**Geared stepper motors with driver boards, pack of three**

**Who and why**
- A consumer electronics brand sells kits to schools and hobbyists, made under contract.
- They turn air vanes, valves and small robot joints, and know the position by counting steps.

**Targets**
- 300,000 packs a year; factory cost 3.30 dollars a pack.
- 34.3 mN m at the shaft (350 g on a 10 mm arm) at 120 steps a second; 90 degrees a second unloaded.
- Steps of 0.2 degrees or finer; lost motion 4 degrees at most.
- Endless turning both ways. Holds the rated torque with power off.
- Survives a learner forcing or jamming the shaft, and tugging the leads.
- 5 V supply; 2.5 W with all three running.
- Pack under 125 g. Dry indoor use, up to 40 °C.

**Must fit**
- Our brackets: plate up to 3 mm thick, two M4 holes 35 mm apart, and a bore for a 9 mm boss round the shaft. The shaft is 8 mm from the holes' midpoint, square to their line.
- Behind the plate, centred on that midpoint: 31 mm across, 22 mm deep, 47 mm over the screws. Leads leave opposite the shaft, through a channel 19 mm wide; nothing rigid there reaches beyond 20 mm from the midpoint.
- Our horns: 5 mm shaft, flats 3 mm apart over its last 6 mm, wholly beyond the plate.
- Driver: 35 x 22 mm at most, one M2.5 screw, 2.54 mm jumper wires. The motor unplugs by hand, and learners can see commands arrive.

**Maker**
- A small-motor works. It has no grinding shop, and assembles by hand at bench fixtures, without selective fitting.

---

**What the brief asks of the drive**

300,000 packs mean 900,000 motors and boards a year, at 1.10 dollars a set. The working load is 34.3 mN m. The harder case is a hand: 10 N on a 30 mm horn is 300 mN m, nearly nine times the rating.

**Getting torque and fine steps from a 28 mm can**

1. **Open loop.** The users count steps, so no encoder is fitted. One would report a slip, but needs its own sensor and wires within the 1.10 dollars. The price is that the horn must be set again after it has been forced. There are no end stops, since the brief wants endless turning.

2. **Claw poles.** A laminated stator needs a stack of sheets and coils wound between its teeth. Here two plain ring coils lie one above the other, and each magnetises two stamped rings of eight claws. Four rings give 32 steps a turn, or 11.25 degrees. The rotor is a 16-pole ferrite ring, 10 mm across, in a 10.5 mm stator bore, so the air gap is 0.25 mm. The ring is bought ground.

3. **Four spur stages.** The ratios 9:32, 11:22, 9:26 and 10:31 make 63.684 to 1, and a full step is 11.25 / 63.684 = 0.18 degrees. Even at the brief's 0.2 degrees, two equal stages would need 7.5:1 each. A 68-tooth wheel of module 0.25 has an 8.5 mm pitch radius; round a shaft 8 mm off centre it reaches 16.5 mm, outside the 15.5 mm radius of the bay. The chosen 31-tooth wheel reaches 12.6 mm, inside the can's 13.4 mm bore radius.

Torques are at the rating, before losses; speeds are at 15 rpm, unloaded:

| Axis | Torque, mN m | Speed, rpm |
|---|---|---|
| Output | 34.3 | 15 |
| Third gear | 11.1 | 46.5 |
| Second gear | 3.8 | 134 |
| First gear | 1.9 | 269 |
| Rotor | 0.54 | 955 |

The rotor is expected to give about 0.8 mN m, which allows for a train efficiency of two thirds. That is an estimate to be tested.

4. **Unlike plastics in every mesh.** Rotor pinion and second gear are nylon and the first gear is acetal. At the last mesh the tooth force is 34.3 / 4.34 = 7.9 N, so the third gear is glass-filled PBT and the output gear glass-filled nylon. Estimated root stress is 37 MPa at the rating and 90 MPa when the clutch slips.

**Surviving a learner's hand**

5. **A slip clutch at the output.** Metal gears would carry more, but would pass a jam on to the pins. Instead a dished spring clip, keyed to the brass shaft, presses the output gear onto a 35 degree cone. With about 145 N and a greased friction of 0.08 it slips at 0.08 x 145 x (2.15 / sin 35 + 3.5) = 84 mN m. At a friction of 0.05 it still holds 53. With tolerances the slip may come as late as an estimated 97 mN m, which raises the root stress to 37 x 97 / 34.3 = 105 MPa.

6. **No brake.** The magnet's pull on the claws works through 63.7 to 1, so it and gear friction need to resist only 0.54 mN m at the rotor.

**Bearings that the price allows**

7. **Plain bearings throughout.** Two ball bearings on each of five axes, at only 0.10 dollars apiece, would take 1.00 of the 1.10 dollars. Rotor and gears run greased on fixed 1 mm hardened pins, bought ground. Their bores are 1.04 mm. The output runs in an acetal bush 2.6 mm long and on a 1.4 mm spigot in the gear plate.

**A housing that is also the magnetic path**

8. **Drawn steel can, 0.6 mm.** It closes the flux between the claw rings, which a plastic or zinc housing would not. A 1.2 mm wall would add about 10 g a motor and take the pack to roughly 150 g, over its limit.

9. **Plates that centre themselves.** The can's window runs up through the rim, so its wall can spring. Three claw plates and the gear plate are 26.84 mm across in a 26.8 mm bore; they are meant to grip without fitting by hand. The lowest claws belong to a separate plate welded to the floor, so the base stays closed.

10. **Staked cover.** Four screws a motor would mean 3.6 million screws a year driven by hand. The cover sits on four notch floors in the rim, and four tongues are folded into its pockets. They end 0.2 mm under the ears' face, so the bracket seats on the ears. An M4 nut or cap head 7 mm across needs 3.5 mm from the hole's centre. A step outside the can's wall would leave it 3.25 mm, and an unbroken wall 17.5 - 14 = 3.5 mm, with no play. So each ear's flat underside starts 3.7 mm from that centre, and the notch floor under it has a gap 5 mm wide and 4.3 mm deep, with the gear plate's tab behind.

**Leads and driver**

11. **Five leads, centre-tapped coils.** Coils without taps need a bridge that reverses current. With taps, one ULN2003 switches four coil halves to ground. Each half is 50 ohms; with about 1 V lost in the chip it draws 4 / 50 = 0.08 A, against the chip's 0.5 A a channel.

12. **Strain relief in the wire cover.** The 1 mm leads loop over a small terminal board and pass between a jaw and a ledge 0.85 mm apart, so a tug meets the clamp before the solder.

13. **Driver board, 29 x 19 mm.** Surface-mounted parts leave room for a 3 mm hole, a five-way 2.5 mm XH socket, a six-pin 2.54 mm header and four phase lamps.

**How each family is made**

- Can: drawn from galvanised steel, then trimmed and cut from the side. Its inside floor corner has a 1.2 mm radius.
- Cover, claw plates, gear plate: stamped galvanised steel. In the floor claw plate and the gear plate, collars raised from the sheet lengthen the pin seats.
- Bobbins: nylon, moulded with two slides, so the winding groove has draft.
- Gears, rotor hub, bush, wire cover: injection moulded. Gates on the output gear and bush are sunk 0.4 mm, clear of moving faces.
- Output shaft: cold-formed brass; one lathe pass sizes the foot.
- Clutch clip: stamped and dished soft, then hardened.
- Thrust washer: stamped phosphor bronze.
- Terminal pins: cut from brass wire, knurled and tinned.
- Both boards: etched FR4.
- Bought: ground pins, magnet, wire, tape, leads, header, socket and plug.

**Bench order**

1. Press the rotor pin into the floor claw plate; weld the plate into the can.
2. Pin, wind and tape both bobbins. Stack them with the two middle plates; solder on the terminal board and leads.
3. Press in this stack, then the top claw plate. Snap on the wire cover, threaded on the leads before they get their plug.
4. Drop in the washer and the rotor, its hub glued into the magnet.
5. Press in the gear plate with its pins.
6. Stake gear and clip onto the shaft, and check the slip torque.
7. Fit third gear, output, second gear and first gear; grease them.
8. Press the bush into the cover, seat the cover and fold the tongues.
9. Solder header and socket to the driver, plug in and test.

Service is by exchange: motor and driver unplug, but the staked gearbox is not meant to be reopened.

**Check against the brief**

- Volume: tooling and processes suit it; line rate to be tested.
- Cost: not costed; parts and labour have to be priced against 3.30 dollars. Plain bearings, staking, tapped coils and moulded gears serve it.
- 34.3 mN m at 120 steps a second: to be tested.
- 90 degrees a second: needs 1,019 half steps a second, reached by a ramp; to be tested.
- Step size: met, 0.18 degrees against 0.2.
- Lost motion: to be tested. The last mesh alone gives 0.06 / 4.34 rad = 0.8 degrees; the whole train is estimated at 3.
- Endless turning: met; there are no stops.
- Holding without power: to be tested.
- Forced shaft and tugged leads: to be tested. Clutch torque follows the grease, and the jaw's full squeeze acts over only 0.4 mm of lead; its flat should be longer. The 105 MPa at the tooth root is close to the 110 MPa or so that moist glass-filled nylon bears at room temperature, and it bears less at 40 °C. Wider teeth or a softer clip are needed, unless a sum at that heat clears them.
- Power: six live coil halves take 6 x 0.08 x 5 = 2.4 W. The lamps leave little margin; to be tested. Coils 4% low in resistance would alone reach 2.5 W, so coil resistance and lamp current must be settled first.
- Mass: not shown yet. The estimate is 119 g with full-length leads, against 125; a pack complete with solder, grease and board parts has to be weighed.
- Indoor use: no seals are needed; coil temperature at 40 °C to be tested.
- Horn: met; the flats start 3.8 mm beyond the mounting face, and the plate takes 3 at most.
- Bracket: met. The 4.2 mm holes at 35 mm, the shaft 8 mm from their midpoint and the 9 mm boss match it. An M4 nut or cap head 7 mm across has 3.7 - 3.5 = 0.2 mm of play to the ear's step, and the can's wall is open beside it.
- Motor room: met at 28 mm across (limit 31), 19.2 deep (22) and 42 over the ears (47); the lead exit is 17 wide (19) and reaches 17.5 (20).
- Driver: size met, 29 x 19 mm against 35 x 22, with one M2.5 hole, jumper pins and a plug pulled by hand. The phase lamps and the chip have their places, but aren't in the model yet. The connectors' tails stand 1.8 mm below the board, so the screw needs a spacer.
- No grinding: met; ground parts are bought.
- No selective fitting: to be tested, since the floor claw plate has only 0.02 mm of play a side in the can's drawn bore, and the plates above it 0.04 mm of grip across the diameter. The bore's spread must be worked out against both, and the fits changed if it is wider.

The leads are ordered 240 mm long from wire cover to plug, so that a motor can stand away from its driver. At about 2 g a metre they weigh 3 x 5 x 0.24 x 2 = 7 g a pack. The model lays out their route shorter.

design.py (build123d, millimetres) builds the pieces and their assembly, and ends with product, the parts list, where each made piece names the folder of its shop programs. Its other words: bodies: what moves as one, the first standing still; joins: how the copies of a body hold; joints: a tree, each at 0 in the pose drawn; flexible: thin and springy; couples: gears, screws, belts and cables; cables: drawn only; order: each copy with the way it comes from, and how far; show: about six seconds of the product at work; set: formed after fitting; yearly: how many are made in a year; spec: the ratings, loads, sizes and flows of such a product; drives: what moves each axis; tools: tool points with their payload. Part 1 of 2:

FILE: design.py
"""Pack of three 28BYJ-48 geared stepper motors (5 V, unipolar), each with its ULN2003 driver board."""
from math import acos, atan2, cos, degrees, dist, pi, radians, sin, sqrt, tan

from build123d import *


# A motor's sizes count from the middle of its base; its leads point to -y.
MOTOR_PLACES = [(-43, -8), (0, 0), (38.5, 10)]
BOARD_PLACES = [(-44, -59), (0, -53), (39, -44)]
PLAY = 0.05  # a side, between pieces that are stacked in the can
DRAFT = 0.7  # degrees, on mouldings
LEAD_IN, FINE_LEAD_IN = 0.3, 0.15  # the fine one where the wall is too thin for more

# Can
CAN_D, CAN_H, CAN_T = 28, 19, 0.6
CAN_R = CAN_D / 2
BORE_R = CAN_R - CAN_T
CAN_CORNER = 1.2  # inside, at the floor
WINDOW_W, SILL_Z = 14.7, 2.7
EAR_NOTCH_W, KEY_NOTCH_W, TONGUE_NOTCH_W = 8, 10.2, 17.6
NUT_GAP_W, NUT_GAP_H = 5, 4.3  # under each ear, for an M4 nut or cap head
STAKE_ANGLES = (45, 135, 215, 325)
STAKE_W, STAKE_REACH = 1.8, 0.6  # tongues of the rim, folded over the cover; each bears about 125 N
STAKE_STOCK = 0.45

# Cover: it sits on the floors of the can's four notches, metal to metal
COVER_T = 0.8
COVER_Z = CAN_H - COVER_T
EAR_PITCH, EAR_W, EAR_HOLE_D, EAR_RISE = 35, 7, 4.2, 0.2
EAR_FLAT_X = 13.8  # the ears are flat from here on; an M4 nut or cap head reaches in to 14
TONGUE_W, TONGUE_REACH = 12.3, 15.6
SHAFT_OFFSET = 8
BOSS_D, BOSS_BORE, BOSS_H, BOSS_ROOT = 9, 8, 1.5, 0.3
BOSS_MOUTH = BOSS_ROOT + (BOSS_D - BOSS_BORE) / 2  # the radius under the collar
POCKET_CORNER, POCKET_SLOPE = 0.6, 35
POCKET_W, POCKET_L, POCKET_R, POCKET_DEPTH = 3, 4, 11.8, 0.5  # the stakes lie in these pockets, under the mounting face
COVER_CORNER, COVER_PLAY = 0.4, 0.12

# Claw plates: four rings of eight claws give 32 full steps a turn
CLAWS = 8
STEP_ANGLE = 360 / (4 * CLAWS)
PLATE_T, PLATE_BEND = 0.5, 0.4
PLATE_FIT = 0.04  # the plates spring the slit can open by this much, which centres and holds them and closes the flux path
PLATE_R = BORE_R + PLATE_FIT / 2
STATOR_BORE = 10.5
CLAW_H, CLAW_ROOT_W, CLAW_TIP_W = 3.6, 2.8, 1.0
CLAW_RELIEF_R = 6.8
FLOOR_CLAW_ANGLE = TOP_CLAW_ANGLE = 1.5 * STEP_ANGLE
MIDDLE_CLAW_ANGLE = STEP_ANGLE / 2
CUTOUT_W, CUTOUT_Y = 12.5, -8.3
SPUR_X, SPUR_R = WINDOW_W / 2 - PLAY, CAN_R - 2 * PLAY  # two spurs of each plate stand between the window's edges and clock it
KEY_W, KEY_Y = 4, 10.8
LOCATING_R, LOCATING_HOLE_D = 10, 1.6
PIP_D, PIP_H = 1.5, 0.3
TOP_PIP_ANGLE, MIDDLE_HOLE_ANGLE = 30, 15

# Floor claw plate: four upright fingers centre it in the bore, and the front two carry its spurs
FLOOR_PLATE_R, FLOOR_HOLE_R = BORE_R - CAN_CORNER, 10.5
FINGER_ROOT, FINGER_RELIEF, FINGER_PLAY = (8.7, 10.3), 0.5, 0.02
FINGER_H, FINGER_RAMP, FINGER_SPUR_H = 2.2, 0.7, 1

# Bobbins and coils
BOBBIN_H, BOBBIN_D, BOBBIN_BORE, BOBBIN_WALL = 4.3, 26, 12, 0.6
BOBBIN_CHAMFER = 0.4
BLOCK_W, BLOCK_FRONT = 12.3, -13.2
LOWER_BLOCK_BACK, LOWER_BLOCK_TOP = -10, 5.8
STEP_BACK, STEP_TOP, STEP_HOLE_D, STEP_HOLE_DEPTH = -9, 6.4, 1, 2
GUIDE_W, GUIDE_BACK, GUIDE_TOP, LEDGE_FRONT = 11.6, -11.2, 10.7, -15.9
LOOP_ROOM_BACK, LOOP_ROOM_Z = -12.1, 5.8
HORN_W, HORN_FRONT = 1, -16.3
LUG_L, LUG_H = 1.8, 0.9
GROOVE_DRAFT = (-BLOCK_FRONT) * tan(radians(DRAFT))
WINDING_Z = BOBBIN_WALL + GROOVE_DRAFT
WINDING_H, WINDING_D = BOBBIN_H - 2 * WINDING_Z, 19.4  # 2 x 370 turns of 0.09 wire, 50 ohms each
PHASE_OHMS = 50
TAPE_T, TAPE_W = 0.06, 2.4  # the coil ends come out beside it
TERMINAL_D, TERMINAL_L, TERMINAL_GRIP, TERMINAL_FIT = 0.8, 4.5, 2, 0.1  # knurled where the bobbin grips it
TERMINAL_XS = (-2.5, 0, 2.5)
TERMINAL_H = 4.75  # above its bobbin's underside

# The stack in the can
FLOOR_PLATE_Z = CAN_T
LOWER_BOBBIN_Z = FLOOR_PLATE_Z + PLATE_T
MIDDLE_Z = LOWER_BOBBIN_Z + BOBBIN_H + PLATE_T
UPPER_BOBBIN_Z = MIDDLE_Z + PLATE_T
GEAR_PLATE_Z = UPPER_BOBBIN_Z + BOBBIN_H + PLATE_T

# Gear plate and pins
GEAR_PLATE_T, GEAR_PLATE_BEND, PINION_HOLE_D = 0.6, 0.5, 6
TAB_W, TAB_X, TAB_RELIEF = 5, 12.8, 0.8  # flat tabs, not curved to the wall
TAB_TIP_W, TAB_SLOT, TAB_NICK = 1.8, (0.8, 2), (0.7, 0.4)
PIN_D, PIN_END = 1, 0.2
PIN_FIT, PIN_HOLE_PLAY, PIN_PLAY = 0.03, 0.02, 0.04  # tight in the collars, located in the cover, running in the gears
GEAR_PIN_L, ROTOR_PIN_L = CAN_H - GEAR_PLATE_Z, CAN_H - FLOOR_PLATE_Z  # pressed in flush with their plate's underside
COLLAR_H = 0.3
GEAR_Z = GEAR_PLATE_Z + GEAR_PLATE_T + COLLAR_H

# Gear train, greased: module, pinion teeth, wheel teeth; 63.684 to 1 in all
STAGES = [(0.25, 9, 32), (0.32, 11, 22), (0.33, 9, 26), (0.28, 10, 31)]
PRESSURE_ANGLE, SHIFT, BACKLASH = 25, 0.2, 0.06  # pinions are shifted out and wheels in, to equal strength
ADDENDUM, DEDENDUM, ROOT_ROUND = 1, 1.25, 0.45  # in modules; each gap ends in one round that blends into both flanks
CENTRES = [m * (pinion + wheel) / 2 for m, pinion, wheel in STAGES]
FIRST_PIN_ANGLE, THIRD_PIN_ANGLE = -60.5, -25.5  # about the rotor, and about the output
GEAR_GAP, END_PLAY = 0.3, 0.15  # a gear's hub meets the cover before its wheel meets the next
GEAR_H = COVER_Z - END_PLAY - GEAR_Z
THIRD_WHEEL_H, SECOND_WHEEL_H, FIRST_WHEEL_H = 1.6, 1.8, 1.7
SECOND_PINION_H = THIRD_WHEEL_H + GEAR_GAP
FIRST_PINION_H = SECOND_PINION_H + SECOND_WHEEL_H + GEAR_GAP
GEAR_HUB_D, GEAR_RIM, GEAR_DISH = 2.7, 0.9, 0.4
SPACER_D = 1.9  # the hubs of the second and third gear, where they pass the first wheel and the bush

# Rotor
MAGNET_D, MAGNET_BORE, MAGNET_H = 10, 7.6, 8.5
MAGNET_KEYS, MAGNET_KEY = 4, (0.5, 1.6, 1)  # depth, width, length
GLUE_GAP = 0.04  # across, between hub and magnet
SLEEVE_BORE, COLUMN_D, COLUMN_H, WEB_T = 5.8, 3.1, 9.4, 1
HUB_RELIEF_D, HUB_RELIEF_H = 1.6, 4.2
WASHER_D, WASHER_BORE, WASHER_T = 4, 1.15, 0.3
WASHER_Z = LOWER_BOBBIN_Z + COLLAR_H
ROTOR_Z = WASHER_Z + WASHER_T
ROTOR_END_PLAY = 0.3
ROTOR_H = COVER_Z - ROTOR_END_PLAY - ROTOR_Z

# Output
SHAFT_D, SHAFT_OUT, FLATS_AF, FLATS_L = 5, 10, 3, 6
SHAFT_CHAMFER, DIMPLE_D = 0.3, 1.4
NECK_D, SPIGOT_D, SPIGOT_L = 1.9, 1.4, 0.8
BUSH_FLANGE_D, BUSH_FLANGE_T, BUSH_FIT, BUSH_PLAY = 9.2, 0.3, 0.08, 0.05  # the play once it is pressed in
BUSH_BORE = SHAFT_D + BUSH_PLAY + BUSH_FIT  # as moulded: the boss closes it by the whole fit
BUSH_RIBS, BUSH_RIB_W = 12, 0.6  # ribs hold it in the boss; the output gear traps the flange
GATE_POCKET_R, GATE_POCKET = 3.55, (1, 0.8, 0.4)  # mouth, floor, depth: it keeps the gate's stub off the output gear
BUSH_Z = COVER_Z - BUSH_FLANGE_T
TEETH_TOP = BUSH_Z - GEAR_GAP  # of the last stage
SHAFT_Z = GEAR_Z - SPIGOT_L
SHAFT_L = CAN_H + SHAFT_OUT - SHAFT_Z

# Slip clutch, greased: the clip is keyed to the shaft and presses the gear onto the shaft's cone with 145 N.
# At a friction of 0.08 it slips at 0.08 x 145 x (2.15 / sin 35 + 3.5) = 84 mN m; at 0.05 still at 53
CONE_ANGLE, SEAT_D, SEAT_PLAY = 35, 3.5, 0.1  # the cone's half angle, and the plain seat under it
CLIP_D, CLIP_BORE, CLIP_T, CLIP_DISH = 7.6, 2.9, 0.3, 0.33  # hardened and tempered after dishing
CLIP_PRELOAD = 0.23  # at its rim, once it is staked against the seat's shoulder
CLIP_KEYS, CLIP_KEY_D = 4, 0.6  # notches in its bore, which the staked brass fills
STEM_D, STEM_STOCK, HEAD_D, HEAD_T = CLIP_BORE - PLAY, 0.9, 3.9, 0.3  # the stock stands past the clip, and makes the head
LAND_D, LAND_W, LAND_H = 7.5, 0.5, 0.1  # the clip lies flat on this ring of the gear, and its cut edge stands clear
GEAR_GATE_R = (SEAT_D / 2 + LAND_D / 2 - LAND_W) / 2  # the gear's gate lies in a pocket, which keeps its stub off the clip
CLIP_Z = GEAR_Z + THIRD_WHEEL_H + GEAR_GAP + HEAD_T
OUTPUT_GEAR_Z = CLIP_Z + CLIP_T + CLIP_DISH - CLIP_PRELOAD + LAND_H
OUTPUT_TEETH_H, OUTPUT_GEAR_H, OUTPUT_HUB_D = TEETH_TOP - OUTPUT_GEAR_Z, BUSH_Z - END_PLAY - OUTPUT_GEAR_Z, 7.2

# Wire cover
HOOD_W, HOOD_REACH, HOOD_WALL, HOOD_SIDE, HOOD_CORNER = 14.6, 17.5, 1, 0.9, 1
HOOD_BACK = -11.2
WING_W, WING_FRONT, WING_TOP = 17, -13.1, 15.5
SKIRT_T, SKIRT_H, PRY_GAP = 0.8, 0.8, 4
LEAD_SLOT = (5.8, 1.2)
HOOK, HOOK_LAND, HOOK_RAMP, ARM_BACK = 0.3, 0.2, 30, -9.9  # four arms snap behind the window's edges, at 1.2% strain
LOW_ARM, SLIT_W = (7.3, 9.8), 0.7
JAW_W, JAW_H, JAW_BACK = 7, 0.9, -14.9  # it clamps the leads under the bobbin's ledge
PROP_X, PROP_W, PROP_TOP = 4.7, 0.7, 11.5  # two ribs keep the terminal board on its pins

# Terminal board and leads
TERMINAL_BOARD_W, TERMINAL_BOARD_H, TERMINAL_BOARD_T = 12, 9.9, 0.8
TERMINAL_BOARD_Y, TERMINAL_BOARD_Z = -13.9, 4
TERMINAL_BOARD_NECK_W, TERMINAL_BOARD_SHOULDER, TERMINAL_BOARD_CORNER = 9.4, 8.4, 0.6
TERMINAL_HOLE_D, LEAD_HOLE_D, TOOLING_HOLE_D = 1, 0.7, 0.9
TOOLING_HOLE = (4.7, 1.4)
TERMINAL_ROWS = [z + TERMINAL_H - TERMINAL_BOARD_Z for z in (LOWER_BOBBIN_Z, UPPER_BOBBIN_Z)]
LEAD_D, CORE_D, LEAD_PAD_PITCH, LEAD_PAD_Z = 1, 0.4, 1.7, 12.7
CORE_BEND, CORE_TURN, LOOP_BEND = 3 * CORE_D, 120, 3 * LEAD_D  # the stripped core leaves the board's back, and the lead loops forward over its edge
LEAD_Z = LEAD_PAD_Z + CORE_BEND * (1 - cos(radians(CORE_TURN))) + LOOP_BEND * (1 + cos(radians(CORE_TURN)))
LEAD_SQUEEZE = 0.15
JAW_Z, LEDGE_Z = LEAD_Z - LEAD_D / 2, LEAD_Z + LEAD_D / 2 - LEAD_SQUEEZE - UPPER_BOBBIN_Z
LEAD_COLOURS = ["#2f55b8", "#f27aa5", "#e8323c", "#f57a36", "#f7cf2e"]  # blue, pink, red, orange, yellow
LEAD_WAYS = [0, 1, 4, 3, 2]  # each lead's way in the plug: blue, pink, yellow, orange, red
LEAD_SWING, LEAD_SWING_ANGLE, LEAD_BEND, LEAD_STACK = 12.5, 75, 4.2, 1.3
MAGNET_WIRE_D = 0.1

# Driver board
BOARD_L, BOARD_W, BOARD_T, BOARD_CORNER = 29, 19, 1.6, 1.5
BOARD_HOLE_X, BOARD_HOLE_D = 7.3, 3  # clears an M2.5 screw
BOARD_VIAS, BOARD_VIA_R, BOARD_VIA_D = 8, 2.25, 0.5  # in the pad round that hole
BOARD_NOTCH_X, BOARD_NOTCH_R, BOARD_NOTCH_DEPTH = 5.9, 2.5, 1.8
CHIP_X, LAMP_X, RESISTOR_X, LAMP_PITCH = 0.3, -7.2, -5.5, 4
LAMP_YS = [(k - 1.5) * LAMP_PITCH for k in range(4)]
CHIP_CAPACITOR_AT, BULK_CAPACITOR_AT = (CHIP_X, 6.7), (BOARD_HOLE_X, -6)
POST_W, POST_GRIP, POST_HOLE_D, POST_TAIL = 0.64, 0.04, 1, 3.4
BOARD_Z = POST_TAIL - BOARD_T  # it stands on the tails of its connectors
HEADER_X, HEADER_WAYS, HEADER_PITCH = 12.4, 6, 2.54  # standard 0.1 inch pin header
HEADER_H, HEADER_POST_H, HEADER_CORNER = 2.5, 8.5, 0.4
SOCKET_X, SOCKET_WAYS, SOCKET_PITCH = -11.9, 5, 2.5  # JST XH: B5B-XH-A socket and XHP-5 plug
SOCKET_L, SOCKET_W, SOCKET_H, SOCKET_FRONT = 14.9, 5.75, 7, 2.35
SOCKET_WALL, SOCKET_FLOOR, SOCKET_POST_H = 0.8, 2.1, 6.4
SOCKET_SLIT_X, SOCKET_SLIT_W, SOCKET_SLIT_H = -0.9, 1, 3.5
PLUG_H, PLUG_FLANGE_T, PLUG_KEY_W, PLUG_KEY_PITCH, PLUG_CAVITY = 7.7, 0.8, 1, 7.5, (2.4, 1.8, 2.5)
HEADER_YS = [(k - (HEADER_WAYS - 1) / 2) * HEADER_PITCH for k in range(HEADER_WAYS)]
SOCKET_YS = [(k - (SOCKET_WAYS - 1) / 2) * SOCKET_PITCH for k in range(SOCKET_WAYS)]

UP = (Align.CENTER, Align.CENTER, Align.MIN)


def polar(r, angle, about=(0, 0)):
    return about[0] + r * cos(radians(angle)), about[1] + r * sin(radians(angle))


def bearing(a, b):
    return degrees(atan2(b[1] - a[1], b[0] - a[0]))


def gear_axes():
    """Rotor, three gear pins and output; the middle pin lies where both of its centre distances hold."""
    output = (0, SHAFT_OFFSET)
    first, third = polar(CENTRES[0], FIRST_PIN_ANGLE), polar(CENTRES[3], THIRD_PIN_ANGLE, output)
    span = dist(first, third)
    swing = degrees(acos((CENTRES[1] ** 2 + span**2 - CENTRES[2] ** 2) / (2 * CENTRES[1] * span)))
    return [(0, 0), first, polar(CENTRES[1], bearing(first, third) - swing, first), third, output]


def gear_turns():
    """How each gear stands, from the output back, so that a tooth faces a gap in every mesh."""
    turns = [0]
    for k in (3, 2, 1, 0):
        _, pinion, wheel = STAGES[k]
        line = bearing(AXES[k + 1], AXES[k])
        turns.insert(0, (line + 180 + 180 / pinion - (turns[0] - line) * wheel / pinion) % (360 / pinion))
    return turns


AXES = gear_axes()
GEAR_PINS = AXES[1:4]
TURNS = gear_turns()


# ---------------------------------------------------------------- shared sketches and features
def teeth_sketch(module, teeth, shift, thinning):
    """Involute spur teeth with round roots, the first on +x; the flanks run radially under the base circle."""
    alpha = radians(PRESSURE_ANGLE)
    pitch_r = module * teeth / 2
    base_r, tip_r, root_r = pitch_r * cos(alpha), pitch_r + module * (ADDENDUM + shift), pitch_r - module * (DEDENDUM - shift)
    thickness = module * (pi / 2 + 2 * shift * tan(alpha)) - thinning
    foot_r = root_r + module * ROOT_ROUND
    start_r = max(base_r, foot_r)

    def roll(r):
        return acos(min(base_r / r, 1))

    def half_tooth(r):
        return degrees(thickness / (2 * pitch_r) + tan(alpha) - alpha - tan(roll(r)) + roll(r))

    radii = [start_r + (tip_r - start_r) * (k / 4) ** 1.5 for k in range(5)]
    foot, tip, lean = half_tooth(foot_r), half_tooth(tip_r), half_tooth(foot_r) - degrees(roll(foot_r))
    with BuildSketch() as sketch:
        with BuildLine():
            for k in range(teeth):
                middle, gap, following = (360 * (k + part) / teeth for part in (0, 0.5, 1))
                for side in (-1, 1):
                    Spline(*[polar(r, middle + side * half_tooth(r)) for r in radii])
                    if foot_r < base_r:
                        Line(polar(foot_r, middle + side * foot), polar(base_r, middle + side * foot))
                Line(polar(tip_r, middle - tip), polar(tip_r, middle + tip))
                Spline(polar(foot_r, middle + foot), polar(root_r, gap), polar(foot_r, following - foot),
                       tangents=[polar(-1, middle + lean), polar(1, gap + 90), polar(1, following - lean)])
        make_face()
    return sketch.sketch


def pinion_sketch(stage):
    module, teeth, _ = STAGES[stage]
    return teeth_sketch(module, teeth, SHIFT, 0)


def wheel_sketch(stage):
    module, _, teeth = STAGES[stage]
    return teeth_sketch(module, teeth, -SHIFT, BACKLASH)


def wheel_root_r(stage):
    module, _, teeth = STAGES[stage]
    return module * (teeth / 2 - DEDENDUM - SHIFT)


def dish_sketch(stage, z):
    """The shallow ring between a wheel's hub and its rim."""
    with BuildSketch(Plane.XY.offset(z)) as sketch:
        Circle(wheel_root_r(stage) - GEAR_RIM)
        Circle(GEAR_HUB_D / 2, mode=Mode.SUBTRACT)
    return sketch.sketch


def flange(t, radius, width, outline):
    """A strip that starts at x = 0, bends up toward +x and ends in an upright outline, given as (y, z)."""
    with BuildPart() as part:
        with BuildSketch(Plane.YZ):
            with Locations((0, t / 2)):
                Rectangle(width, t)
        revolve(axis=Axis((0, 0, t + radius), (0, -1, 0)), revolution_arc=90)
        with BuildSketch(Plane.YZ.offset(radius)):
            Polygon(*outline, align=None)
        extrude(amount=t, dir=(1, 0, 0))
    return part.part


def claw():
    root, tip = PLATE_T + PLATE_BEND, PLATE_T + CLAW_H
    return flange(PLATE_T, PLATE_BEND, CLAW_ROOT_W, [(-CLAW_ROOT_W / 2, root), (CLAW_ROOT_W / 2, root), (CLAW_TIP_W / 2, tip), (-CLAW_TIP_W / 2, tip)])


def bend_allowance(t, radius):
    return pi / 2 * (radius + 0.38 * t)


INNER_BEND_R = STATOR_BORE / 2 + PLATE_T + PLATE_BEND  # where a claw that is cut from the bore starts to bend
OUTER_BEND_R = STATOR_BORE / 2 - PLATE_BEND  # the same for a claw that is lanced from the outside
CLAW_BEND_L = bend_allowance(PLATE_T, PLATE_BEND)
CLAW_FLAT_L = CLAW_BEND_L + CLAW_H - PLATE_BEND
CLAW_FLAT = [(0, -CLAW_ROOT_W / 2), (CLAW_BEND_L, -CLAW_ROOT_W / 2), (CLAW_FLAT_L, -CLAW_TIP_W / 2),
             (CLAW_FLAT_L, CLAW_TIP_W / 2), (CLAW_BEND_L, CLAW_ROOT_W / 2), (0, CLAW_ROOT_W / 2)]
TAB_BEND_X = TAB_X - GEAR_PLATE_T / 2 - GEAR_PLATE_BEND
TAB_SHOULDER, TAB_TOP = COVER_Z - GEAR_PLATE_Z, CAN_H - GEAR_PLATE_Z
TOP_HOLES = [polar(LOCATING_R, a) for a in (0, 180)]
TOP_PIPS = [polar(LOCATING_R, TOP_PIP_ANGLE + a) for a in (0, 180)]
MIDDLE_HOLES = [polar(LOCATING_R, MIDDLE_HOLE_ANGLE + a) for a in (0, 180)]
MIDDLE_PIPS = [(-x, y) for x, y in MIDDLE_HOLES]
GEAR_PLATE_HOLES = [(-x, y) for x, y in TOP_PIPS]
FLOOR_HOLES = [polar(FLOOR_HOLE_R, a) for a in (0, 180)]
FINGER_BEND_X = SPUR_X - PLATE_T - PLATE_BEND
FINGER_NOTCH = (FINGER_BEND_X - FINGER_RELIEF, FINGER_ROOT[0] - FINGER_RELIEF)
CORNERS = [(1, 1), (-1, 1), (-1, -1), (1, -1)]


def yoke_sketch(keyed):
    """Outline of a claw plate, with its two spurs and the cut-out for the terminal block."""
    with BuildSketch() as sketch:
        Circle(SPUR_R)
        Rectangle(2 * SPUR_X, CAN_R, align=(Align.CENTER, Align.MAX), mode=Mode.INTERSECT)
        Circle(PLATE_R)
        with Locations((0, CUTOUT_Y)):
            Rectangle(CUTOUT_W, PLATE_R, align=(Align.CENTER, Align.MAX), mode=Mode.SUBTRACT)
        if keyed:
            with Locations((0, KEY_Y)):
                Rectangle(KEY_W, PLATE_R, align=(Align.CENTER, Align.MIN), mode=Mode.SUBTRACT)
        fillet(sketch.vertices().filter_by(lambda v: abs(v.X) < CUTOUT_W / 2 + PLAY or Vector(v).length > SPUR_R - PLAY), PLATE_T / 2)
    return sketch.sketch


def claw_plate(claw_angle, holes, pips, keyed):
    """Claws up, pips down."""
    tooth = claw()
    with BuildPart() as part:
        extrude(yoke_sketch(keyed), amount=PLATE_T)
        with BuildSketch():
            Circle(CLAW_RELIEF_R)
            with PolarLocations(INNER_BEND_R, CLAWS, claw_angle):
                Rectangle(CLAW_RELIEF_R, CLAW_ROOT_W, align=(Align.MIN, Align.CENTER), mode=Mode.SUBTRACT)
            with Locations(*holes):
                Circle(LOCATING_HOLE_D / 2)
        extrude(amount=PLATE_T, mode=Mode.SUBTRACT)
        with PolarLocations(INNER_BEND_R, CLAWS, claw_angle):
            add(tooth, rotation=(0, 0, 180))
        with Locations(*[(x, y, -PIP_H) for x, y in pips]):
            Cylinder(PIP_D / 2, PIP_H, align=UP)
        with Locations(*[(x, y, PLATE_T - PIP_H) for x, y in pips]):
            Cylinder(PIP_D / 2, PIP_H, align=UP, mode=Mode.SUBTRACT)
    return part.part


def bobbin_groove():
    """The room for the winding; it opens toward both slides."""
    low, high, end = BOBBIN_WALL, BOBBIN_H - BOBBIN_WALL, -BLOCK_FRONT
    with BuildPart() as part:
        with BuildSketch(Plane.YZ):
            Polygon((-end, low), (0, low + GROOVE_DRAFT), (end, low), (end, high), (0, high - GROOVE_DRAFT), (-end, high), align=None)
        extrude(amount=BOBBIN_D, both=True)
        Cylinder(BOBBIN_BORE / 2 + BOBBIN_WALL, BOBBIN_H, align=UP, mode=Mode.SUBTRACT)
    return part.part


def spool():
    groove = bobbin_groove()
    with BuildPart() as part:
        Cylinder(BOBBIN_D / 2, BOBBIN_H, align=UP)
        Hole(BOBBIN_BORE / 2)
        chamfer(part.edges().filter_by(GeomType.CIRCLE).group_by(SortBy.RADIUS)[0], BOBBIN_CHAMFER)
        add(groove, mode=Mode.SUBTRACT)
    return part.part


def terminal_holes():
    with BuildSketch(Plane.XZ.offset(-BLOCK_FRONT)) as sketch:
        with Locations(*[(x, TERMINAL_H) for x in TERMINAL_XS]):
            Circle((TERMINAL_D - TERMINAL_FIT) / 2)
    return sketch.sketch


def block_side(back, top):
    """A terminal block seen from the side; its back leans in for draft."""
    foot = BOBBIN_H - BOBBIN_WALL
    with BuildSketch(Plane.YZ) as sketch:
        Polygon((BLOCK_FRONT, foot), (back, foot), (back - (top - foot) * tan(radians(DRAFT)), top), (BLOCK_FRONT, top), align=None)
    return sketch.sketch


def pin(d, length, lead_in):
    with BuildPart() as part:
        Cylinder(d / 2, length, align=UP)
        chamfer(part.edges().filter_by(GeomType.CIRCLE), lead_in)
    return part.part


def ring(outer_d, bore, height):
    with BuildPart() as part:
        with BuildSketch():
            Circle(outer_d / 2)
            Circle(bore / 2, mode=Mode.SUBTRACT)
        extrude(amount=height)
    return part.part


# ---------------------------------------------------------------- housing
def cup(height):
    """The drawn cup, with a lead-in inside its rim."""
    with BuildPart() as part:
        with BuildSketch(Plane.XZ) as wall:
            Polygon((0, 0), (CAN_R, 0), (CAN_R, height), (BORE_R + FINE_LEAD_IN, height), (BORE_R, height - LEAD_IN), (BORE_R, CAN_T), (0, CAN_T), align=None)
            fillet(wall.vertices().sort_by_distance((CAN_R, 0, 0))[0], CAN_CORNER + CAN_T)
            fillet(wall.vertices().sort_by_distance((BORE_R, CAN_T, 0))[0], CAN_CORNER)
        revolve(axis=Axis.Z)
    return part.part


def window_sketch():
    """The window for the terminals and the notch for the cover's tongue, seen from the front."""
    half = [(WINDOW_W / 2, SILL_Z), (WINDOW_W / 2, COVER_Z - LEAD_IN), (WINDOW_W / 2 + LEAD_IN, COVER_Z), (TONGUE_NOTCH_W / 2, COVER_Z), (TONGUE_NOTCH_W / 2, CAN_H + CAN_T)]
    with BuildSketch() as sketch:
        Polygon(*half, *[(-x, z) for x, z in reversed(half)], align=None)
    return sketch.sketch


def notched_cup():
    drawn, window = cup(CAN_H), window_sketch()
    with BuildPart() as part:
        add(drawn)
        with BuildSketch(Plane.XY.offset(COVER_Z)):  # notches for the cover's ears and key
            Rectangle(2 * CAN_D, EAR_NOTCH_W)
            Rectangle(KEY_NOTCH_W, CAN_D, align=(Align.CENTER, Align.MIN))
        extrude(amount=COVER_T, mode=Mode.SUBTRACT)
        with Locations((0, 0, COVER_Z)):  # gaps in the floors of the ears' notches
            Box(2 * CAN_D, NUT_GAP_W, NUT_GAP_H, align=(Align.CENTER, Align.CENTER, Align.MAX), mode=Mode.SUBTRACT)
        extrude(Plane.XZ * window, amount=CAN_D, mode=Mode.SUBTRACT)
    return part.part


def stake_sketch():
    """Where the four tongues stand on the rim."""
    with BuildSketch() as sketch:
        for angle in STAKE_ANGLES:
            with Locations(polar(BORE_R, angle)):
                Rectangle(4 * CAN_T, STAKE_W, rotation=angle)
    return sketch.sketch


def unstaked_can():
    body, tall, stakes = notched_cup(), cup(CAN_H + STAKE_STOCK), stake_sketch()
    with BuildPart() as part:
        extrude(Plane.XY.offset(COVER_Z) * stakes, amount=COVER_T + STAKE_STOCK)
        add(tall, mode=Mode.INTERSECT)
        add(body)
    return part.part


def folded_stakes():
    stakes, seat = stake_sketch(), CAN_H - POCKET_DEPTH
    with BuildPart() as part:
        with BuildSketch(Plane.XZ) as fold:
            Polygon((BORE_R - STAKE_REACH, seat), (BORE_R, seat), (BORE_R, COVER_Z), (CAN_R, COVER_Z), (CAN_R, CAN_H), (BORE_R - STAKE_REACH, CAN_H), align=None)
            fillet(fold.vertices().sort_by_distance((CAN_R, CAN_H, 0))[0], CAN_T)
        revolve(axis=Axis.Z)
        extrude(Plane.XY.offset(COVER_Z) * stakes, amount=COVER_T, mode=Mode.INTERSECT)
    return part.part


def make_can():
    body, stakes, folded = notched_cup(), stake_sketch(), folded_stakes()
    with BuildPart() as part:
        add(body)
        extrude(Plane.XY.offset(COVER_Z) * stakes, amount=COVER_T, mode=Mode.SUBTRACT)
        add(folded)
    return part.part


def cover_sketch():
    with BuildSketch() as sketch:
        Rectangle(2 * CAN_D, EAR_NOTCH_W - 2 * COVER_PLAY)
        Rectangle(KEY_NOTCH_W - 2 * COVER_PLAY, CAN_D, align=(Align.CENTER, Align.MIN))
        Rectangle(TONGUE_NOTCH_W - 2 * COVER_PLAY, CAN_D, align=(Align.CENTER, Align.MAX))
        Circle(CAN_R, mode=Mode.INTERSECT)
        Circle(BORE_R - COVER_PLAY)
        SlotOverall(EAR_PITCH + EAR_W, EAR_W)
        Rectangle(TONGUE_W, TONGUE_REACH, align=(Align.CENTER, Align.MAX))
        fillet(sketch.vertices().group_by(Axis.Y)[0], COVER_CORNER)
    return sketch.sketch


def under_cover_face(z):
    """All that lies under the cover's top face (z = COVER_T) or its underside (z = 0), with raised ears and sunk pockets."""
    half = [(CAN_D, -CAN_R), (CAN_D, z + EAR_RISE), (EAR_FLAT_X, z + EAR_RISE), (EAR_FLAT_X - EAR_RISE, z)]
    with BuildPart() as part:
        with BuildSketch(Plane.XZ):  # the steps run straight across the ears
            Polygon(*half, *[(-x, height) for x, height in reversed(half)], align=None)
        extrude(amount=CAN_D, both=True)
        for angle in STAKE_ANGLES:
            with BuildSketch(Plane.XY.offset(z).rotated((0, 0, angle))):
                with Locations((POCKET_R, 0)):
                    RectangleRounded(POCKET_L, POCKET_W, POCKET_CORNER, align=(Align.MIN, Align.CENTER))
            extrude(amount=-POCKET_DEPTH, taper=POCKET_SLOPE, mode=Mode.SUBTRACT)
    return part.part


def boss_form(z, r, root, top):
    """The boss's outside or its bore: a round post on the face at z, with a radius at its root."""
    with BuildPart() as part:
        with BuildSketch(Plane.XZ) as section:
            Polygon((0, z - COVER_T / 2), (r + root + PLAY, z - COVER_T / 2), (r + root + PLAY, z), (r, z), (r, top), (0, top), align=None)
            fillet(section.vertices().sort_by_distance((r, z, 0))[0], root)
        revolve(axis=Axis.Z)
    return part.part


def make_cover():
    top, underside = under_cover_face(COVER_T), under_cover_face(0)
    boss, bore = boss_form(COVER_T, BOSS_D / 2, BOSS_ROOT, COVER_T + BOSS_H), boss_form(0, BOSS_BORE / 2, BOSS_MOUTH, COVER_T + BOSS_H)
    hole = (PIN_D + PIN_HOLE_PLAY) / 2
    with BuildPart() as part:
        extrude(cover_sketch(), amount=2 * COVER_T, both=True)
        add(top, mode=Mode.INTERSECT)
        add(underside, mode=Mode.SUBTRACT)
        with Locations((0, SHAFT_OFFSET)):
            add(boss)
            add(bore, mode=Mode.SUBTRACT)
        with BuildSketch():
            with GridLocations(EAR_PITCH, 0, 2, 1):
                Circle(EAR_HOLE_D / 2)
            with GridLocations(2 * TAB_X, 0, 2, 1):
                Rectangle(*TAB_SLOT)
            with Locations(*AXES[:4]):
                Circle(hole)
        extrude(amount=2 * COVER_T, mode=Mode.SUBTRACT)
        with Locations(*AXES[:4]):  # countersinks lead the pins in
            Cone(hole + LEAD_IN, hole, LEAD_IN, align=UP, mode=Mode.SUBTRACT)
    return part.part


HOOK_X = WINDOW_W / 2 + HOOK
HOOK_Y = -sqrt(BORE_R**2 - HOOK_X**2)  # the crest, where a hook leaves the can's bore
HOOD_INNER, HOOD_FRONT = HOOD_W / 2 - HOOD_SIDE, HOOD_WALL - HOOD_REACH
ARMS = [LOW_ARM, (WING_TOP, COVER_Z - PLAY)]
SLITS = [(LOW_ARM[0] - SLIT_W, LOW_ARM[0]), (LOW_ARM[1], LOW_ARM[1] + SLIT_W)]
WINGS = [(SILL_Z, SLITS[0][0]), (SLITS[1][1], WING_TOP)]


def hook_sketch():
    """Both hooks of one level: their backs lie on the can's bore, and a ramp leads them through the window."""
    crest = HOOK_Y + HOOK_LAND
    with BuildSketch() as sketch:
        Polygon((HOOD_INNER, HOOD_FRONT), (HOOK_X, HOOD_FRONT), (HOOK_X, crest),
                (HOOK_X - (ARM_BACK - crest) * tan(radians(HOOK_RAMP)), ARM_BACK), (HOOD_INNER, ARM_BACK), align=None)
        Circle(BORE_R, mode=Mode.INTERSECT)
        mirror(about=Plane.YZ)
    return sketch.sketch


def hood():
    """The wire cover's outside, before it is hollowed."""
    half, slope, hooks = HOOD_W / 2, tan(radians(DRAFT)), hook_sketch()
    front, lean, bevel = half - (HOOD_REACH + HOOK_Y) * slope, (HOOD_REACH - CAN_R) * slope, WING_FRONT - (WING_W / 2 - HOOD_INNER)
    with BuildPart() as part:
        with BuildSketch(Plane.XY.offset(SILL_Z)) as plan:
            Polygon((-front, -HOOD_REACH), (front, -HOOD_REACH), (half, HOOK_Y), (-half, HOOK_Y), align=None)
            fillet(plan.vertices().group_by(Axis.Y)[0], HOOD_CORNER)
        extrude(amount=CAN_H - SILL_Z)
        for low, high in WINGS:  # wings bear on the can's outside
            with BuildSketch(Plane.XY.offset(low)):
                Polygon((-WING_W / 2, HOOK_Y), (-WING_W / 2, WING_FRONT), (-HOOD_INNER, bevel), (HOOD_INNER, bevel), (WING_W / 2, WING_FRONT), (WING_W / 2, HOOK_Y), align=None)
            extrude(amount=high - low)
            with Locations((0, 0, low)):
                Cylinder(CAN_R, high - low, align=UP, mode=Mode.SUBTRACT)
        with BuildSketch(Plane.XY.offset(SILL_Z)):  # the floor lies on the window's sill
            with Locations((0, HOOD_FRONT)):
                Rectangle(2 * (HOOD_INNER - PLAY), CAN_R, align=(Align.CENTER, Align.MIN))
            Circle(BORE_R, mode=Mode.SUBTRACT)
        extrude(amount=HOOD_WALL)
        for low, high in ARMS:
            extrude(Plane.XY.offset(low) * hooks, amount=high - low, dir=(0, 0, 1))
        with BuildSketch(Plane.YZ):  # draft on top and bottom
            Polygon((-HOOD_REACH, SILL_Z + lean), (-CAN_R, SILL_Z), (0, SILL_Z), (0, CAN_H), (HOOD_BACK, CAN_H), (-HOOD_REACH, CAN_H - 2 * lean), align=None)
        extrude(amount=WING_W, both=True, mode=Mode.INTERSECT)
        with BuildSketch(Plane.XY.offset(SILL_Z - SKIRT_H)):  # a skirt laps the sill, with a gap to prise it off by
            Circle(CAN_R + PLAY + SKIRT_T)
            Circle(CAN_R + PLAY, mode=Mode.SUBTRACT)
            Rectangle(WING_W, CAN_D, align=(Align.CENTER, Align.MAX), mode=Mode.INTERSECT)
            Rectangle(PRY_GAP, 2 * CAN_D, mode=Mode.SUBTRACT)
        extrude(amount=SKIRT_H + HOOD_WALL / 2)
    return part.part


def make_wire_cover():
    body, side, end = hood(), HOOD_INNER - PLAY, TONGUE_REACH + COVER_PLAY
    floor, roof, prop_end = SILL_Z + HOOD_WALL, COVER_Z - HOOD_WALL, TERMINAL_BOARD_Y - TERMINAL_BOARD_T - 2 * PLAY
    with BuildPart() as part:
        add(body)
        with BuildSketch(Plane.XZ.offset(-HOOD_FRONT)):  # room for the terminal board
            with Locations((0, floor)):
                Rectangle(2 * HOOD_INNER, roof - floor, align=(Align.CENTER, Align.MIN))
        extrude(amount=-HOOD_REACH, taper=-DRAFT, mode=Mode.SUBTRACT)
        with BuildSketch(Plane.XY.offset(COVER_Z - PLAY)):  # recess for the cover's tongue
            Circle(CAN_R + COVER_PLAY)
            Rectangle(2 * side, end, align=(Align.CENTER, Align.MAX))
        extrude(amount=CAN_H, mode=Mode.SUBTRACT)
        with BuildSketch(Plane.XY.offset(roof)):  # under the tongue, the roof is cut free of the top arms
            Rectangle(2 * side, end, align=(Align.CENTER, Align.MAX))
            with Locations((0, HOOD_BACK)):
                Rectangle(2 * (side - SLIT_W), end, align=(Align.CENTER, Align.MAX), mode=Mode.SUBTRACT)
        extrude(amount=HOOD_WALL, mode=Mode.SUBTRACT)
        with Locations(*[(0, HOOD_FRONT + LEAD_IN, low) for low, _ in SLITS]):  # slits free the low arms
            Box(WING_W, HOOD_REACH, SLIT_W, align=(Align.CENTER, Align.MIN, Align.MIN), mode=Mode.SUBTRACT)
        with BuildSketch(Plane.YZ):  # jaw
            Polygon((HOOD_FRONT, JAW_Z - JAW_H), (JAW_BACK, JAW_Z - JAW_H), (JAW_BACK, JAW_Z - LEAD_IN), (JAW_BACK - 2 * LEAD_IN, JAW_Z), (HOOD_FRONT, JAW_Z), align=None)
        extrude(amount=JAW_W / 2, both=True)
        with Locations((-PROP_X, HOOD_FRONT, floor - PLAY), (PROP_X, HOOD_FRONT, floor - PLAY)):
            Box(PROP_W, prop_end - HOOD_FRONT, PROP_TOP - floor, align=(Align.CENTER, Align.MIN, Align.MIN))
        with BuildSketch(Plane.XZ.offset(HOOD_REACH)):
            with Locations((0, JAW_Z + LEAD_SLOT[1] / 2)):
                SlotOverall(*LEAD_SLOT)
        extrude(amount=-HOOD_WALL, mode=Mode.SUBTRACT)
    return part.part


# ---------------------------------------------------------------- stator
def corner_notches(x, y):
    """All that lies beyond x and y, in the four corners."""
    with BuildSketch() as sketch:
        with GridLocations(2 * x + CAN_R, 2 * y + CAN_R, 2, 2):
            RectangleRounded(CAN_R, CAN_R, PLATE_T / 2)
    return sketch.sketch


def finger_outline(root, way):
    """As (y, z). Its outer edge ramps out to the can's bore; a front finger goes on as a spur, over the sill."""
    back, foot = FINGER_ROOT
    pilot, spur = sqrt((BORE_R - FINGER_PLAY) ** 2 - SPUR_X**2), sqrt(SPUR_R**2 - SPUR_X**2)
    edge = [(foot, root), (foot, PLATE_T + PLATE_BEND + PLAY), (pilot, PLATE_T + PLATE_BEND + FINGER_RAMP), (pilot, FINGER_H)]
    if way < 0:
        edge += [(spur, FINGER_H), (spur, FINGER_H + FINGER_SPUR_H)]
    return [(way * y, z) for y, z in [(back, root), *edge, (back, edge[-1][1])]][::way]


def floor_plate_sketch():
    """The plate as far as the fingers' bends."""
    notches = corner_notches(*FINGER_NOTCH)
    with BuildSketch() as sketch:
        Circle(FLOOR_PLATE_R)
        add(notches, mode=Mode.SUBTRACT)
        with GridLocations(0, sum(FINGER_ROOT), 1, 2):
            Rectangle(2 * FINGER_BEND_X, FINGER_ROOT[1] - FINGER_ROOT[0])
    return sketch.sketch


def finger(side, way):
    middle = way * sum(FINGER_ROOT) / 2
    outline = [(side * (y - middle), z) for y, z in finger_outline(PLATE_T + PLATE_BEND, way)][::side]
    return Pos(side * FINGER_BEND_X, middle) * Rot(0, 0, 90 - 90 * side) * flange(PLATE_T, PLATE_BEND, FINGER_ROOT[1] - FINGER_ROOT[0], outline)


def make_floor_claw_plate():
    tooth, plate, fingers = claw(), floor_plate_sketch(), [finger(*corner) for corner in CORNERS]
    with BuildPart() as part:
        with BuildSketch():
            add(plate)
            with PolarLocations(OUTER_BEND_R, CLAWS, FLOOR_CLAW_ANGLE):
                Polygon(*CLAW_FLAT, align=None, mode=Mode.SUBTRACT)
            with Locations(*FLOOR_HOLES):
                Circle(LOCATING_HOLE_D / 2, mode=Mode.SUBTRACT)
        extrude(amount=PLATE_T)
        with PolarLocations(OUTER_BEND_R, CLAWS, FLOOR_CLAW_ANGLE):
            add(tooth)
        add(fingers)
        Cylinder((PIN_D - PIN_FIT + PLATE_T) / 2, PLATE_T + COLLAR_H, align=UP)
        Hole((PIN_D - PIN_FIT) / 2)
    return part.part


def make_middle_claw_plate():
    return claw_plate(MIDDLE_CLAW_ANGLE, MIDDLE_HOLES, MIDDLE_PIPS, keyed=True)


def make_top_claw_plate():
    return claw_plate(TOP_CLAW_ANGLE, TOP_HOLES, TOP_PIPS, keyed=False)


def make_lower_bobbin():
    body, notches = spool(), corner_notches(FINGER_BEND_X - LEAD_IN, FINGER_ROOT[0] - LEAD_IN)
    with BuildPart() as part:
        add(body)
        extrude(notches, amount=BOBBIN_H / 2, mode=Mode.SUBTRACT)  # clear of the floor plate's fingers
        extrude(block_side(LOWER_BLOCK_BACK, LOWER_BLOCK_TOP), amount=BLOCK_W / 2, both=True)
        extrude(terminal_holes(), amount=-TERMINAL_GRIP, mode=Mode.SUBTRACT)
    return part.part


def loop_room():
    """For the leads' loops, behind the terminal board."""
    with BuildPart() as part:
        with Locations((0, LOOP_ROOM_BACK, LOOP_ROOM_Z)):
            Box(GUIDE_W - 2 * HORN_W, LOOP_ROOM_BACK - BLOCK_FRONT, LEDGE_Z - LOOP_ROOM_Z, align=(Align.CENTER, Align.MAX, Align.MIN))
    return part.part


def make_upper_bobbin():
    body, room, half = spool(), loop_room(), GUIDE_W / 2
    lean = (GUIDE_TOP - STEP_TOP) * tan(radians(DRAFT))
    with BuildPart() as part:
        add(body)
        with Locations((0, LOWER_BLOCK_BACK + 2 * PLAY, 0)):  # the lower bobbin's block stands here
            Box(BOBBIN_D, BOBBIN_D, BOBBIN_H / 2, align=(Align.CENTER, Align.MAX, Align.MIN), mode=Mode.SUBTRACT)
        extrude(block_side(STEP_BACK, STEP_TOP), amount=BLOCK_W / 2, both=True)
        extrude(block_side(GUIDE_BACK, GUIDE_TOP), amount=half, both=True)
        with BuildSketch(Plane.XZ.offset(-BLOCK_FRONT)):  # the leads pass between two horns, under a ledge
            with Locations((-half + HORN_W / 2, STEP_TOP), (half - HORN_W / 2, STEP_TOP)):
                Rectangle(HORN_W, GUIDE_TOP - STEP_TOP, align=(Align.CENTER, Align.MIN))
        extrude(amount=BLOCK_FRONT - HORN_FRONT)
        with Locations((0, BLOCK_FRONT, GUIDE_TOP)):
            Box(GUIDE_W, BLOCK_FRONT - LEDGE_FRONT, GUIDE_TOP - LEDGE_Z, align=(Align.CENTER, Align.MAX, Align.MAX))
        with BuildSketch(Plane.XZ):  # draft on the guide's sides
            for side in (1, -1):
                Polygon(*[(side * half, STEP_TOP), (side * half, GUIDE_TOP), (side * (half - lean), GUIDE_TOP)][::side], align=None)
        extrude(amount=BOBBIN_D, mode=Mode.SUBTRACT)
        add(room, mode=Mode.SUBTRACT)
        extrude(terminal_holes(), amount=-TERMINAL_GRIP, mode=Mode.SUBTRACT)
        with Locations(*[(x, (STEP_BACK + GUIDE_BACK) / 2, STEP_TOP) for x in TERMINAL_XS]):
            Hole(STEP_HOLE_D / 2, STEP_HOLE_DEPTH)
        with Locations((0, KEY_Y + 2 * PLAY, 0)):  # clocks it in the middle plates' notch
            Box(KEY_W - 4 * PLAY, LUG_L, LUG_H, align=(Align.CENTER, Align.MIN, Align.MAX))
    return part.part


def make_winding():
    return ring(WINDING_D, BOBBIN_BORE + 2 * BOBBIN_WALL, WINDING_H)


def make_coil_tape():
    return ring(WINDING_D + 2 * TAPE_T, WINDING_D, TAPE_W)


def make_terminal_pin():
    return pin(TERMINAL_D, TERMINAL_L, FINE_LEAD_IN / 2)


def terminal_board_sketch():
    with BuildSketch() as sketch:
        Rectangle(TERMINAL_BOARD_W, TERMINAL_BOARD_SHOULDER, align=(Align.CENTER, Align.MIN))
        Rectangle(TERMINAL_BOARD_NECK_W, TERMINAL_BOARD_H, align=(Align.CENTER, Align.MIN))
        fillet(sketch.vertices(), TERMINAL_BOARD_CORNER)
    return sketch.sketch


LEAD_PADS = [((k - 2) * LEAD_PAD_PITCH, LEAD_PAD_Z - TERMINAL_BOARD_Z) for k in range(len(LEAD_COLOURS))]
TOOLING_HOLES = [(side * TOOLING_HOLE[0], TOOLING_HOLE[1]) for side in (-1, 1)]


def make_terminal_board():
    with BuildPart() as part:
        extrude(terminal_board_sketch(), amount=TERMINAL_BOARD_T)
        with Locations(*[(x, y) for x in TERMINAL_XS for y in TERMINAL_ROWS]):
            Hole(TERMINAL_HOLE_D / 2)
        with Locations(*LEAD_PADS):
            Hole(LEAD_HOLE_D / 2)
        with Locations(*TOOLING_HOLES):
            Hole(TOOLING_HOLE_D / 2)
    return part.part


# ---------------------------------------------------------------- rotor
def make_rotor_pin():
    return pin(PIN_D, ROTOR_PIN_L, PIN_END)


def make_thrust_washer():
    return ring(WASHER_D, WASHER_BORE, WASHER_T)


def magnet_keys(play):
    depth, width, length = MAGNET_KEY
    with BuildPart() as part:
        with Locations((0, 0, MAGNET_H - length)):
            with PolarLocations(MAGNET_BORE / 2, MAGNET_KEYS):
                Box(2 * (depth - play), width - 2 * play, length, align=UP)
    return part.part


def make_rotor_magnet():
    """Notches in its upper end stop and key the hub."""
    body, keys = ring(MAGNET_D, MAGNET_BORE, MAGNET_H), magnet_keys(0)
    with BuildPart() as part:
        add(body)
        add(keys, mode=Mode.SUBTRACT)
    return part.part


def make_rotor_hub():
    under, over, keys = (MAGNET_H - WEB_T) / 2, (MAGNET_H + WEB_T) / 2, magnet_keys(PLAY)
    seat, sleeve, column, lean = (MAGNET_BORE - GLUE_GAP) / 2, SLEEVE_BORE / 2, COLUMN_D / 2, under * tan(radians(2 * DRAFT))
    bore, relief = (PIN_D + PIN_PLAY) / 2, HUB_RELIEF_D / 2
    with BuildPart() as part:
        with BuildSketch(Plane.XZ):  # sleeve, web and column
            Polygon((relief, 0), (column, 0), (column + lean, under), (sleeve - lean, under), (sleeve, 0), (seat - LEAD_IN, 0), (seat, LEAD_IN),
                    (seat, MAGNET_H), (sleeve, MAGNET_H), (sleeve - lean, over), (column + lean, over), (column, COLUMN_H),
                    (bore, COLUMN_H), (bore, HUB_RELIEF_H + relief - bore), (relief - lean, HUB_RELIEF_H), align=None)
        revolve(axis=Axis.Z)
        add(keys)
        extrude(Plane.XY.offset(COLUMN_H) * pinion_sketch(0), amount=ROTOR_H - COLUMN_H)
        Hole(bore)
    return part.part


# ---------------------------------------------------------------- gearbox
def gear_plate_sketch():
    """The plate between its two tabs."""
    with BuildSketch() as sketch:
        Circle(PLATE_R)
        with Locations((0, CUTOUT_Y)):
            Rectangle(CAN_D, CAN_R, align=(Align.CENTER, Align.MAX), mode=Mode.SUBTRACT)
        fillet(sketch.vertices().group_by(Axis.Y)[0], GEAR_PLATE_T)
        with PolarLocations(TAB_BEND_X - TAB_RELIEF / 2, 2):
            RectangleRounded(CAN_R, TAB_W + 2 * TAB_RELIEF, TAB_RELIEF / 3, align=(Align.MIN, Align.CENTER), mode=Mode.SUBTRACT)
        Rectangle(2 * TAB_BEND_X, TAB_W)
    return sketch.sketch


def tab_outline(root):
    """Its shoulders set the gearbox's height under the cover, and its tip clocks the two."""
    tip, (nick_w, nick_h) = TAB_TIP_W / 2, TAB_NICK
    half = [(TAB_W / 2, root), (TAB_W / 2, TAB_SHOULDER), (tip + nick_w, TAB_SHOULDER), (tip + nick_w, TAB_SHOULDER - nick_h), (tip, TAB_SHOULDER - nick_h),
            (tip, TAB_TOP - LEAD_IN), (tip - LEAD_IN, TAB_TOP)]
    return half + [(-y, z) for y, z in reversed(half)]


COLLARS = [(at, PIN_D - PIN_FIT) for at in GEAR_PINS] + [(AXES[4], SPIGOT_D + PIN_PLAY)]

def make_gear_plate():
    tab = flange(GEAR_PLATE_T, GEAR_PLATE_BEND, TAB_W, tab_outline(GEAR_PLATE_T + GEAR_PLATE_BEND))
    with BuildPart() as part:
        extrude(gear_plate_sketch(), amount=GEAR_PLATE_T)
        with PolarLocations(TAB_BEND_X, 2):
            add(tab)
        Hole(PINION_HOLE_D / 2)
        with Locations(*GEAR_PLATE_HOLES):
            Hole(LOCATING_HOLE_D / 2)
        for at, bore in COLLARS:
            with Locations(at):
                Cylinder((bore + GEAR_PLATE_T) / 2, GEAR_PLATE_T + COLLAR_H, align=UP)
                Hole(bore / 2)
    return part.part


def make_gear_pin():
    return pin(PIN_D, GEAR_PIN_L, PIN_END)


def gear_bore():
    """A running fit on its pin, with a lead-in at the lower end."""
    r = (PIN_D + PIN_PLAY) / 2
    with BuildPart() as part:
        Cylinder(r, GEAR_H, align=UP)
        Cone(r + FINE_LEAD_IN, r, FINE_LEAD_IN, align=UP)
    return part.part


def make_first_gear():
    top, bore = FIRST_PINION_H + FIRST_WHEEL_H, gear_bore()
    with BuildPart() as part:
        extrude(pinion_sketch(1), amount=FIRST_PINION_H)
        extrude(Plane.XY.offset(FIRST_PINION_H) * wheel_sketch(0), amount=FIRST_WHEEL_H)
        extrude(dish_sketch(0, top), amount=-GEAR_DISH, mode=Mode.SUBTRACT)
        Cylinder(GEAR_HUB_D / 2, GEAR_H, align=UP)
        add(bore, mode=Mode.SUBTRACT)
    return part.part


def make_second_gear():
    bore = gear_bore()
    with BuildPart() as part:
        extrude(pinion_sketch(2), amount=SECOND_PINION_H)
        extrude(Plane.XY.offset(SECOND_PINION_H) * wheel_sketch(1), amount=SECOND_WHEEL_H)
        extrude(dish_sketch(1, SECOND_PINION_H + SECOND_WHEEL_H), amount=-GEAR_DISH, mode=Mode.SUBTRACT)
        Cylinder(SPACER_D / 2, GEAR_H, align=UP)
        add(bore, mode=Mode.SUBTRACT)
    return part.part


def make_third_gear():
    bore = gear_bore()
    with BuildPart() as part:
        extrude(wheel_sketch(2), amount=THIRD_WHEEL_H)
        extrude(pinion_sketch(3), amount=TEETH_TOP - GEAR_Z)
        extrude(dish_sketch(2, 0), amount=GEAR_DISH, mode=Mode.SUBTRACT)
        Cylinder(SPACER_D / 2, GEAR_H, align=UP)
        add(bore, mode=Mode.SUBTRACT)
    return part.part


CONE_SLOPE = tan(radians(CONE_ANGLE))
CLIP_SLOPE = (CLIP_DISH - CLIP_PRELOAD) / ((CLIP_D - CLIP_BORE) / 2)  # as fitted


def make_output_gear():
    bore, mouth = (SEAT_D + SEAT_PLAY) / 2, SHAFT_D / 2 + (OUTPUT_GEAR_H - OUTPUT_TEETH_H) * CONE_SLOPE
    outer, inner = LAND_D / 2, LAND_D / 2 - LAND_W
    pocket, floor, depth = GATE_POCKET
    with BuildPart() as part:
        extrude(wheel_sketch(3), amount=OUTPUT_TEETH_H)
        Cylinder(OUTPUT_HUB_D / 2, OUTPUT_GEAR_H, align=UP)
        with BuildSketch(Plane.XZ):  # land
            Polygon((inner, -LAND_H - LAND_W * CLIP_SLOPE), (outer, -LAND_H), (outer, 0), (inner, 0), align=None)
        revolve(axis=Axis.Z)
        with BuildSketch(Plane.XZ):  # bore and cone
            Polygon((0, 0), (bore, 0), (bore, OUTPUT_GEAR_H - (mouth - bore) / CONE_SLOPE), (mouth, OUTPUT_GEAR_H), (0, OUTPUT_GEAR_H), align=None)
        revolve(axis=Axis.Z, mode=Mode.SUBTRACT)
        with Locations((GEAR_GATE_R, 0)):
            Cone(pocket / 2, floor / 2, depth, align=UP, mode=Mode.SUBTRACT)
    return part.part


def clip_bore_sketch():
    with BuildSketch() as sketch:
        Circle(CLIP_BORE / 2)
        with PolarLocations(CLIP_BORE / 2, CLIP_KEYS):
            Circle(CLIP_KEY_D / 2)
    return sketch.sketch


def make_clutch_clip():
    """A disc spring in its free shape; fitted, the gear's land holds its rim down by the preload."""
    inner, outer, bore = CLIP_BORE / 2, CLIP_D / 2, clip_bore_sketch()
    with BuildPart() as part:
        with BuildSketch(Plane.XZ):
            Polygon((0, 0), (inner, 0), (outer, CLIP_DISH), (outer, CLIP_DISH + CLIP_T), (inner, CLIP_T), (0, CLIP_T), align=None)
        revolve(axis=Axis.Z)
        extrude(bore, amount=CLIP_DISH + CLIP_T, mode=Mode.SUBTRACT)
    return part.part


HEAD_TO = CLIP_Z - SHAFT_Z
STEM_FROM, SEAT_FROM, CONE_TO = HEAD_TO - STEM_STOCK, HEAD_TO + CLIP_T, TEETH_TOP - SHAFT_Z
CONE_FROM = CONE_TO - (SHAFT_D - SEAT_D) / 2 / CONE_SLOPE
SHAFT_FOOT = [(SPIGOT_D / 2 - FINE_LEAD_IN, 0), (SPIGOT_D / 2, FINE_LEAD_IN), (SPIGOT_D / 2, SPIGOT_L), (NECK_D / 2, SPIGOT_L), (NECK_D / 2, STEM_FROM),
              (STEM_D / 2 - FINE_LEAD_IN, STEM_FROM), (STEM_D / 2, STEM_FROM + FINE_LEAD_IN), (STEM_D / 2, SEAT_FROM), (SEAT_D / 2, SEAT_FROM),
              (SEAT_D / 2, CONE_FROM), (SHAFT_D / 2, CONE_TO)]
SHAFT_TIP = [(SHAFT_D / 2, SHAFT_L - SHAFT_CHAMFER), (SHAFT_D / 2 - SHAFT_CHAMFER, SHAFT_L), (DIMPLE_D / 2, SHAFT_L), (0, SHAFT_L - DIMPLE_D / 2)]


def unstaked_shaft():
    with BuildPart() as part:
        with BuildSketch(Plane.XZ):
            Polygon((0, 0), *SHAFT_FOOT, *SHAFT_TIP, align=None)
        revolve(axis=Axis.Z)
        with Locations((0, 0, SHAFT_L - FLATS_L)):
            with GridLocations(0, FLATS_AF + SHAFT_D, 1, 2):
                Box(SHAFT_D, SHAFT_D, FLATS_L, align=UP, mode=Mode.SUBTRACT)
    return part.part


def make_output_shaft():
    blank, upset, keys = unstaked_shaft(), ring(SHAFT_D, NECK_D, STEM_STOCK - HEAD_T), clip_bore_sketch()
    with BuildPart() as part:
        add(blank)
        with Locations((0, 0, STEM_FROM)):  # the stem is spread into the clip's notches and over its bore
            add(upset, mode=Mode.SUBTRACT)
        with Locations((0, 0, HEAD_TO - HEAD_T)):
            Cylinder(HEAD_D / 2, HEAD_T, align=UP)
        extrude(Plane.XY.offset(HEAD_TO) * keys, amount=CLIP_T)
    return part.part


def make_output_bush():
    height, seat = BUSH_FLANGE_T + COVER_T + BOSS_H, boss_form(BUSH_FLANGE_T, BOSS_BORE / 2, BOSS_MOUTH, BUSH_FLANGE_T + BOSS_MOUTH + PLAY)
    mouth, floor, depth = GATE_POCKET
    with BuildPart() as part:
        add(seat)  # the flange stops in the collar's mouth
        Cylinder(BUSH_FLANGE_D / 2, height, align=UP, mode=Mode.INTERSECT)
        with BuildSketch():
            with PolarLocations(BOSS_BORE / 2, BUSH_RIBS):
                Rectangle(BUSH_RIB_W, BUSH_RIB_W)
            Circle((BOSS_BORE + BUSH_FIT) / 2, mode=Mode.INTERSECT)
        extrude(amount=height - LEAD_IN)
        Cylinder(BOSS_BORE / 2 - PLAY, height, align=UP)
        chamfer(part.edges().group_by(Axis.Z)[-1], FINE_LEAD_IN)
        Cylinder(BUSH_FLANGE_D / 2, BUSH_FLANGE_T, align=UP)
        Hole(BUSH_BORE / 2)
        chamfer(part.faces().sort_by(Axis.Z)[0].inner_wires()[0].edges(), LEAD_IN)
        with Locations((GATE_POCKET_R, 0)):
            Cone(mouth / 2, floor / 2, depth, align=UP, mode=Mode.SUBTRACT)
    return part.part
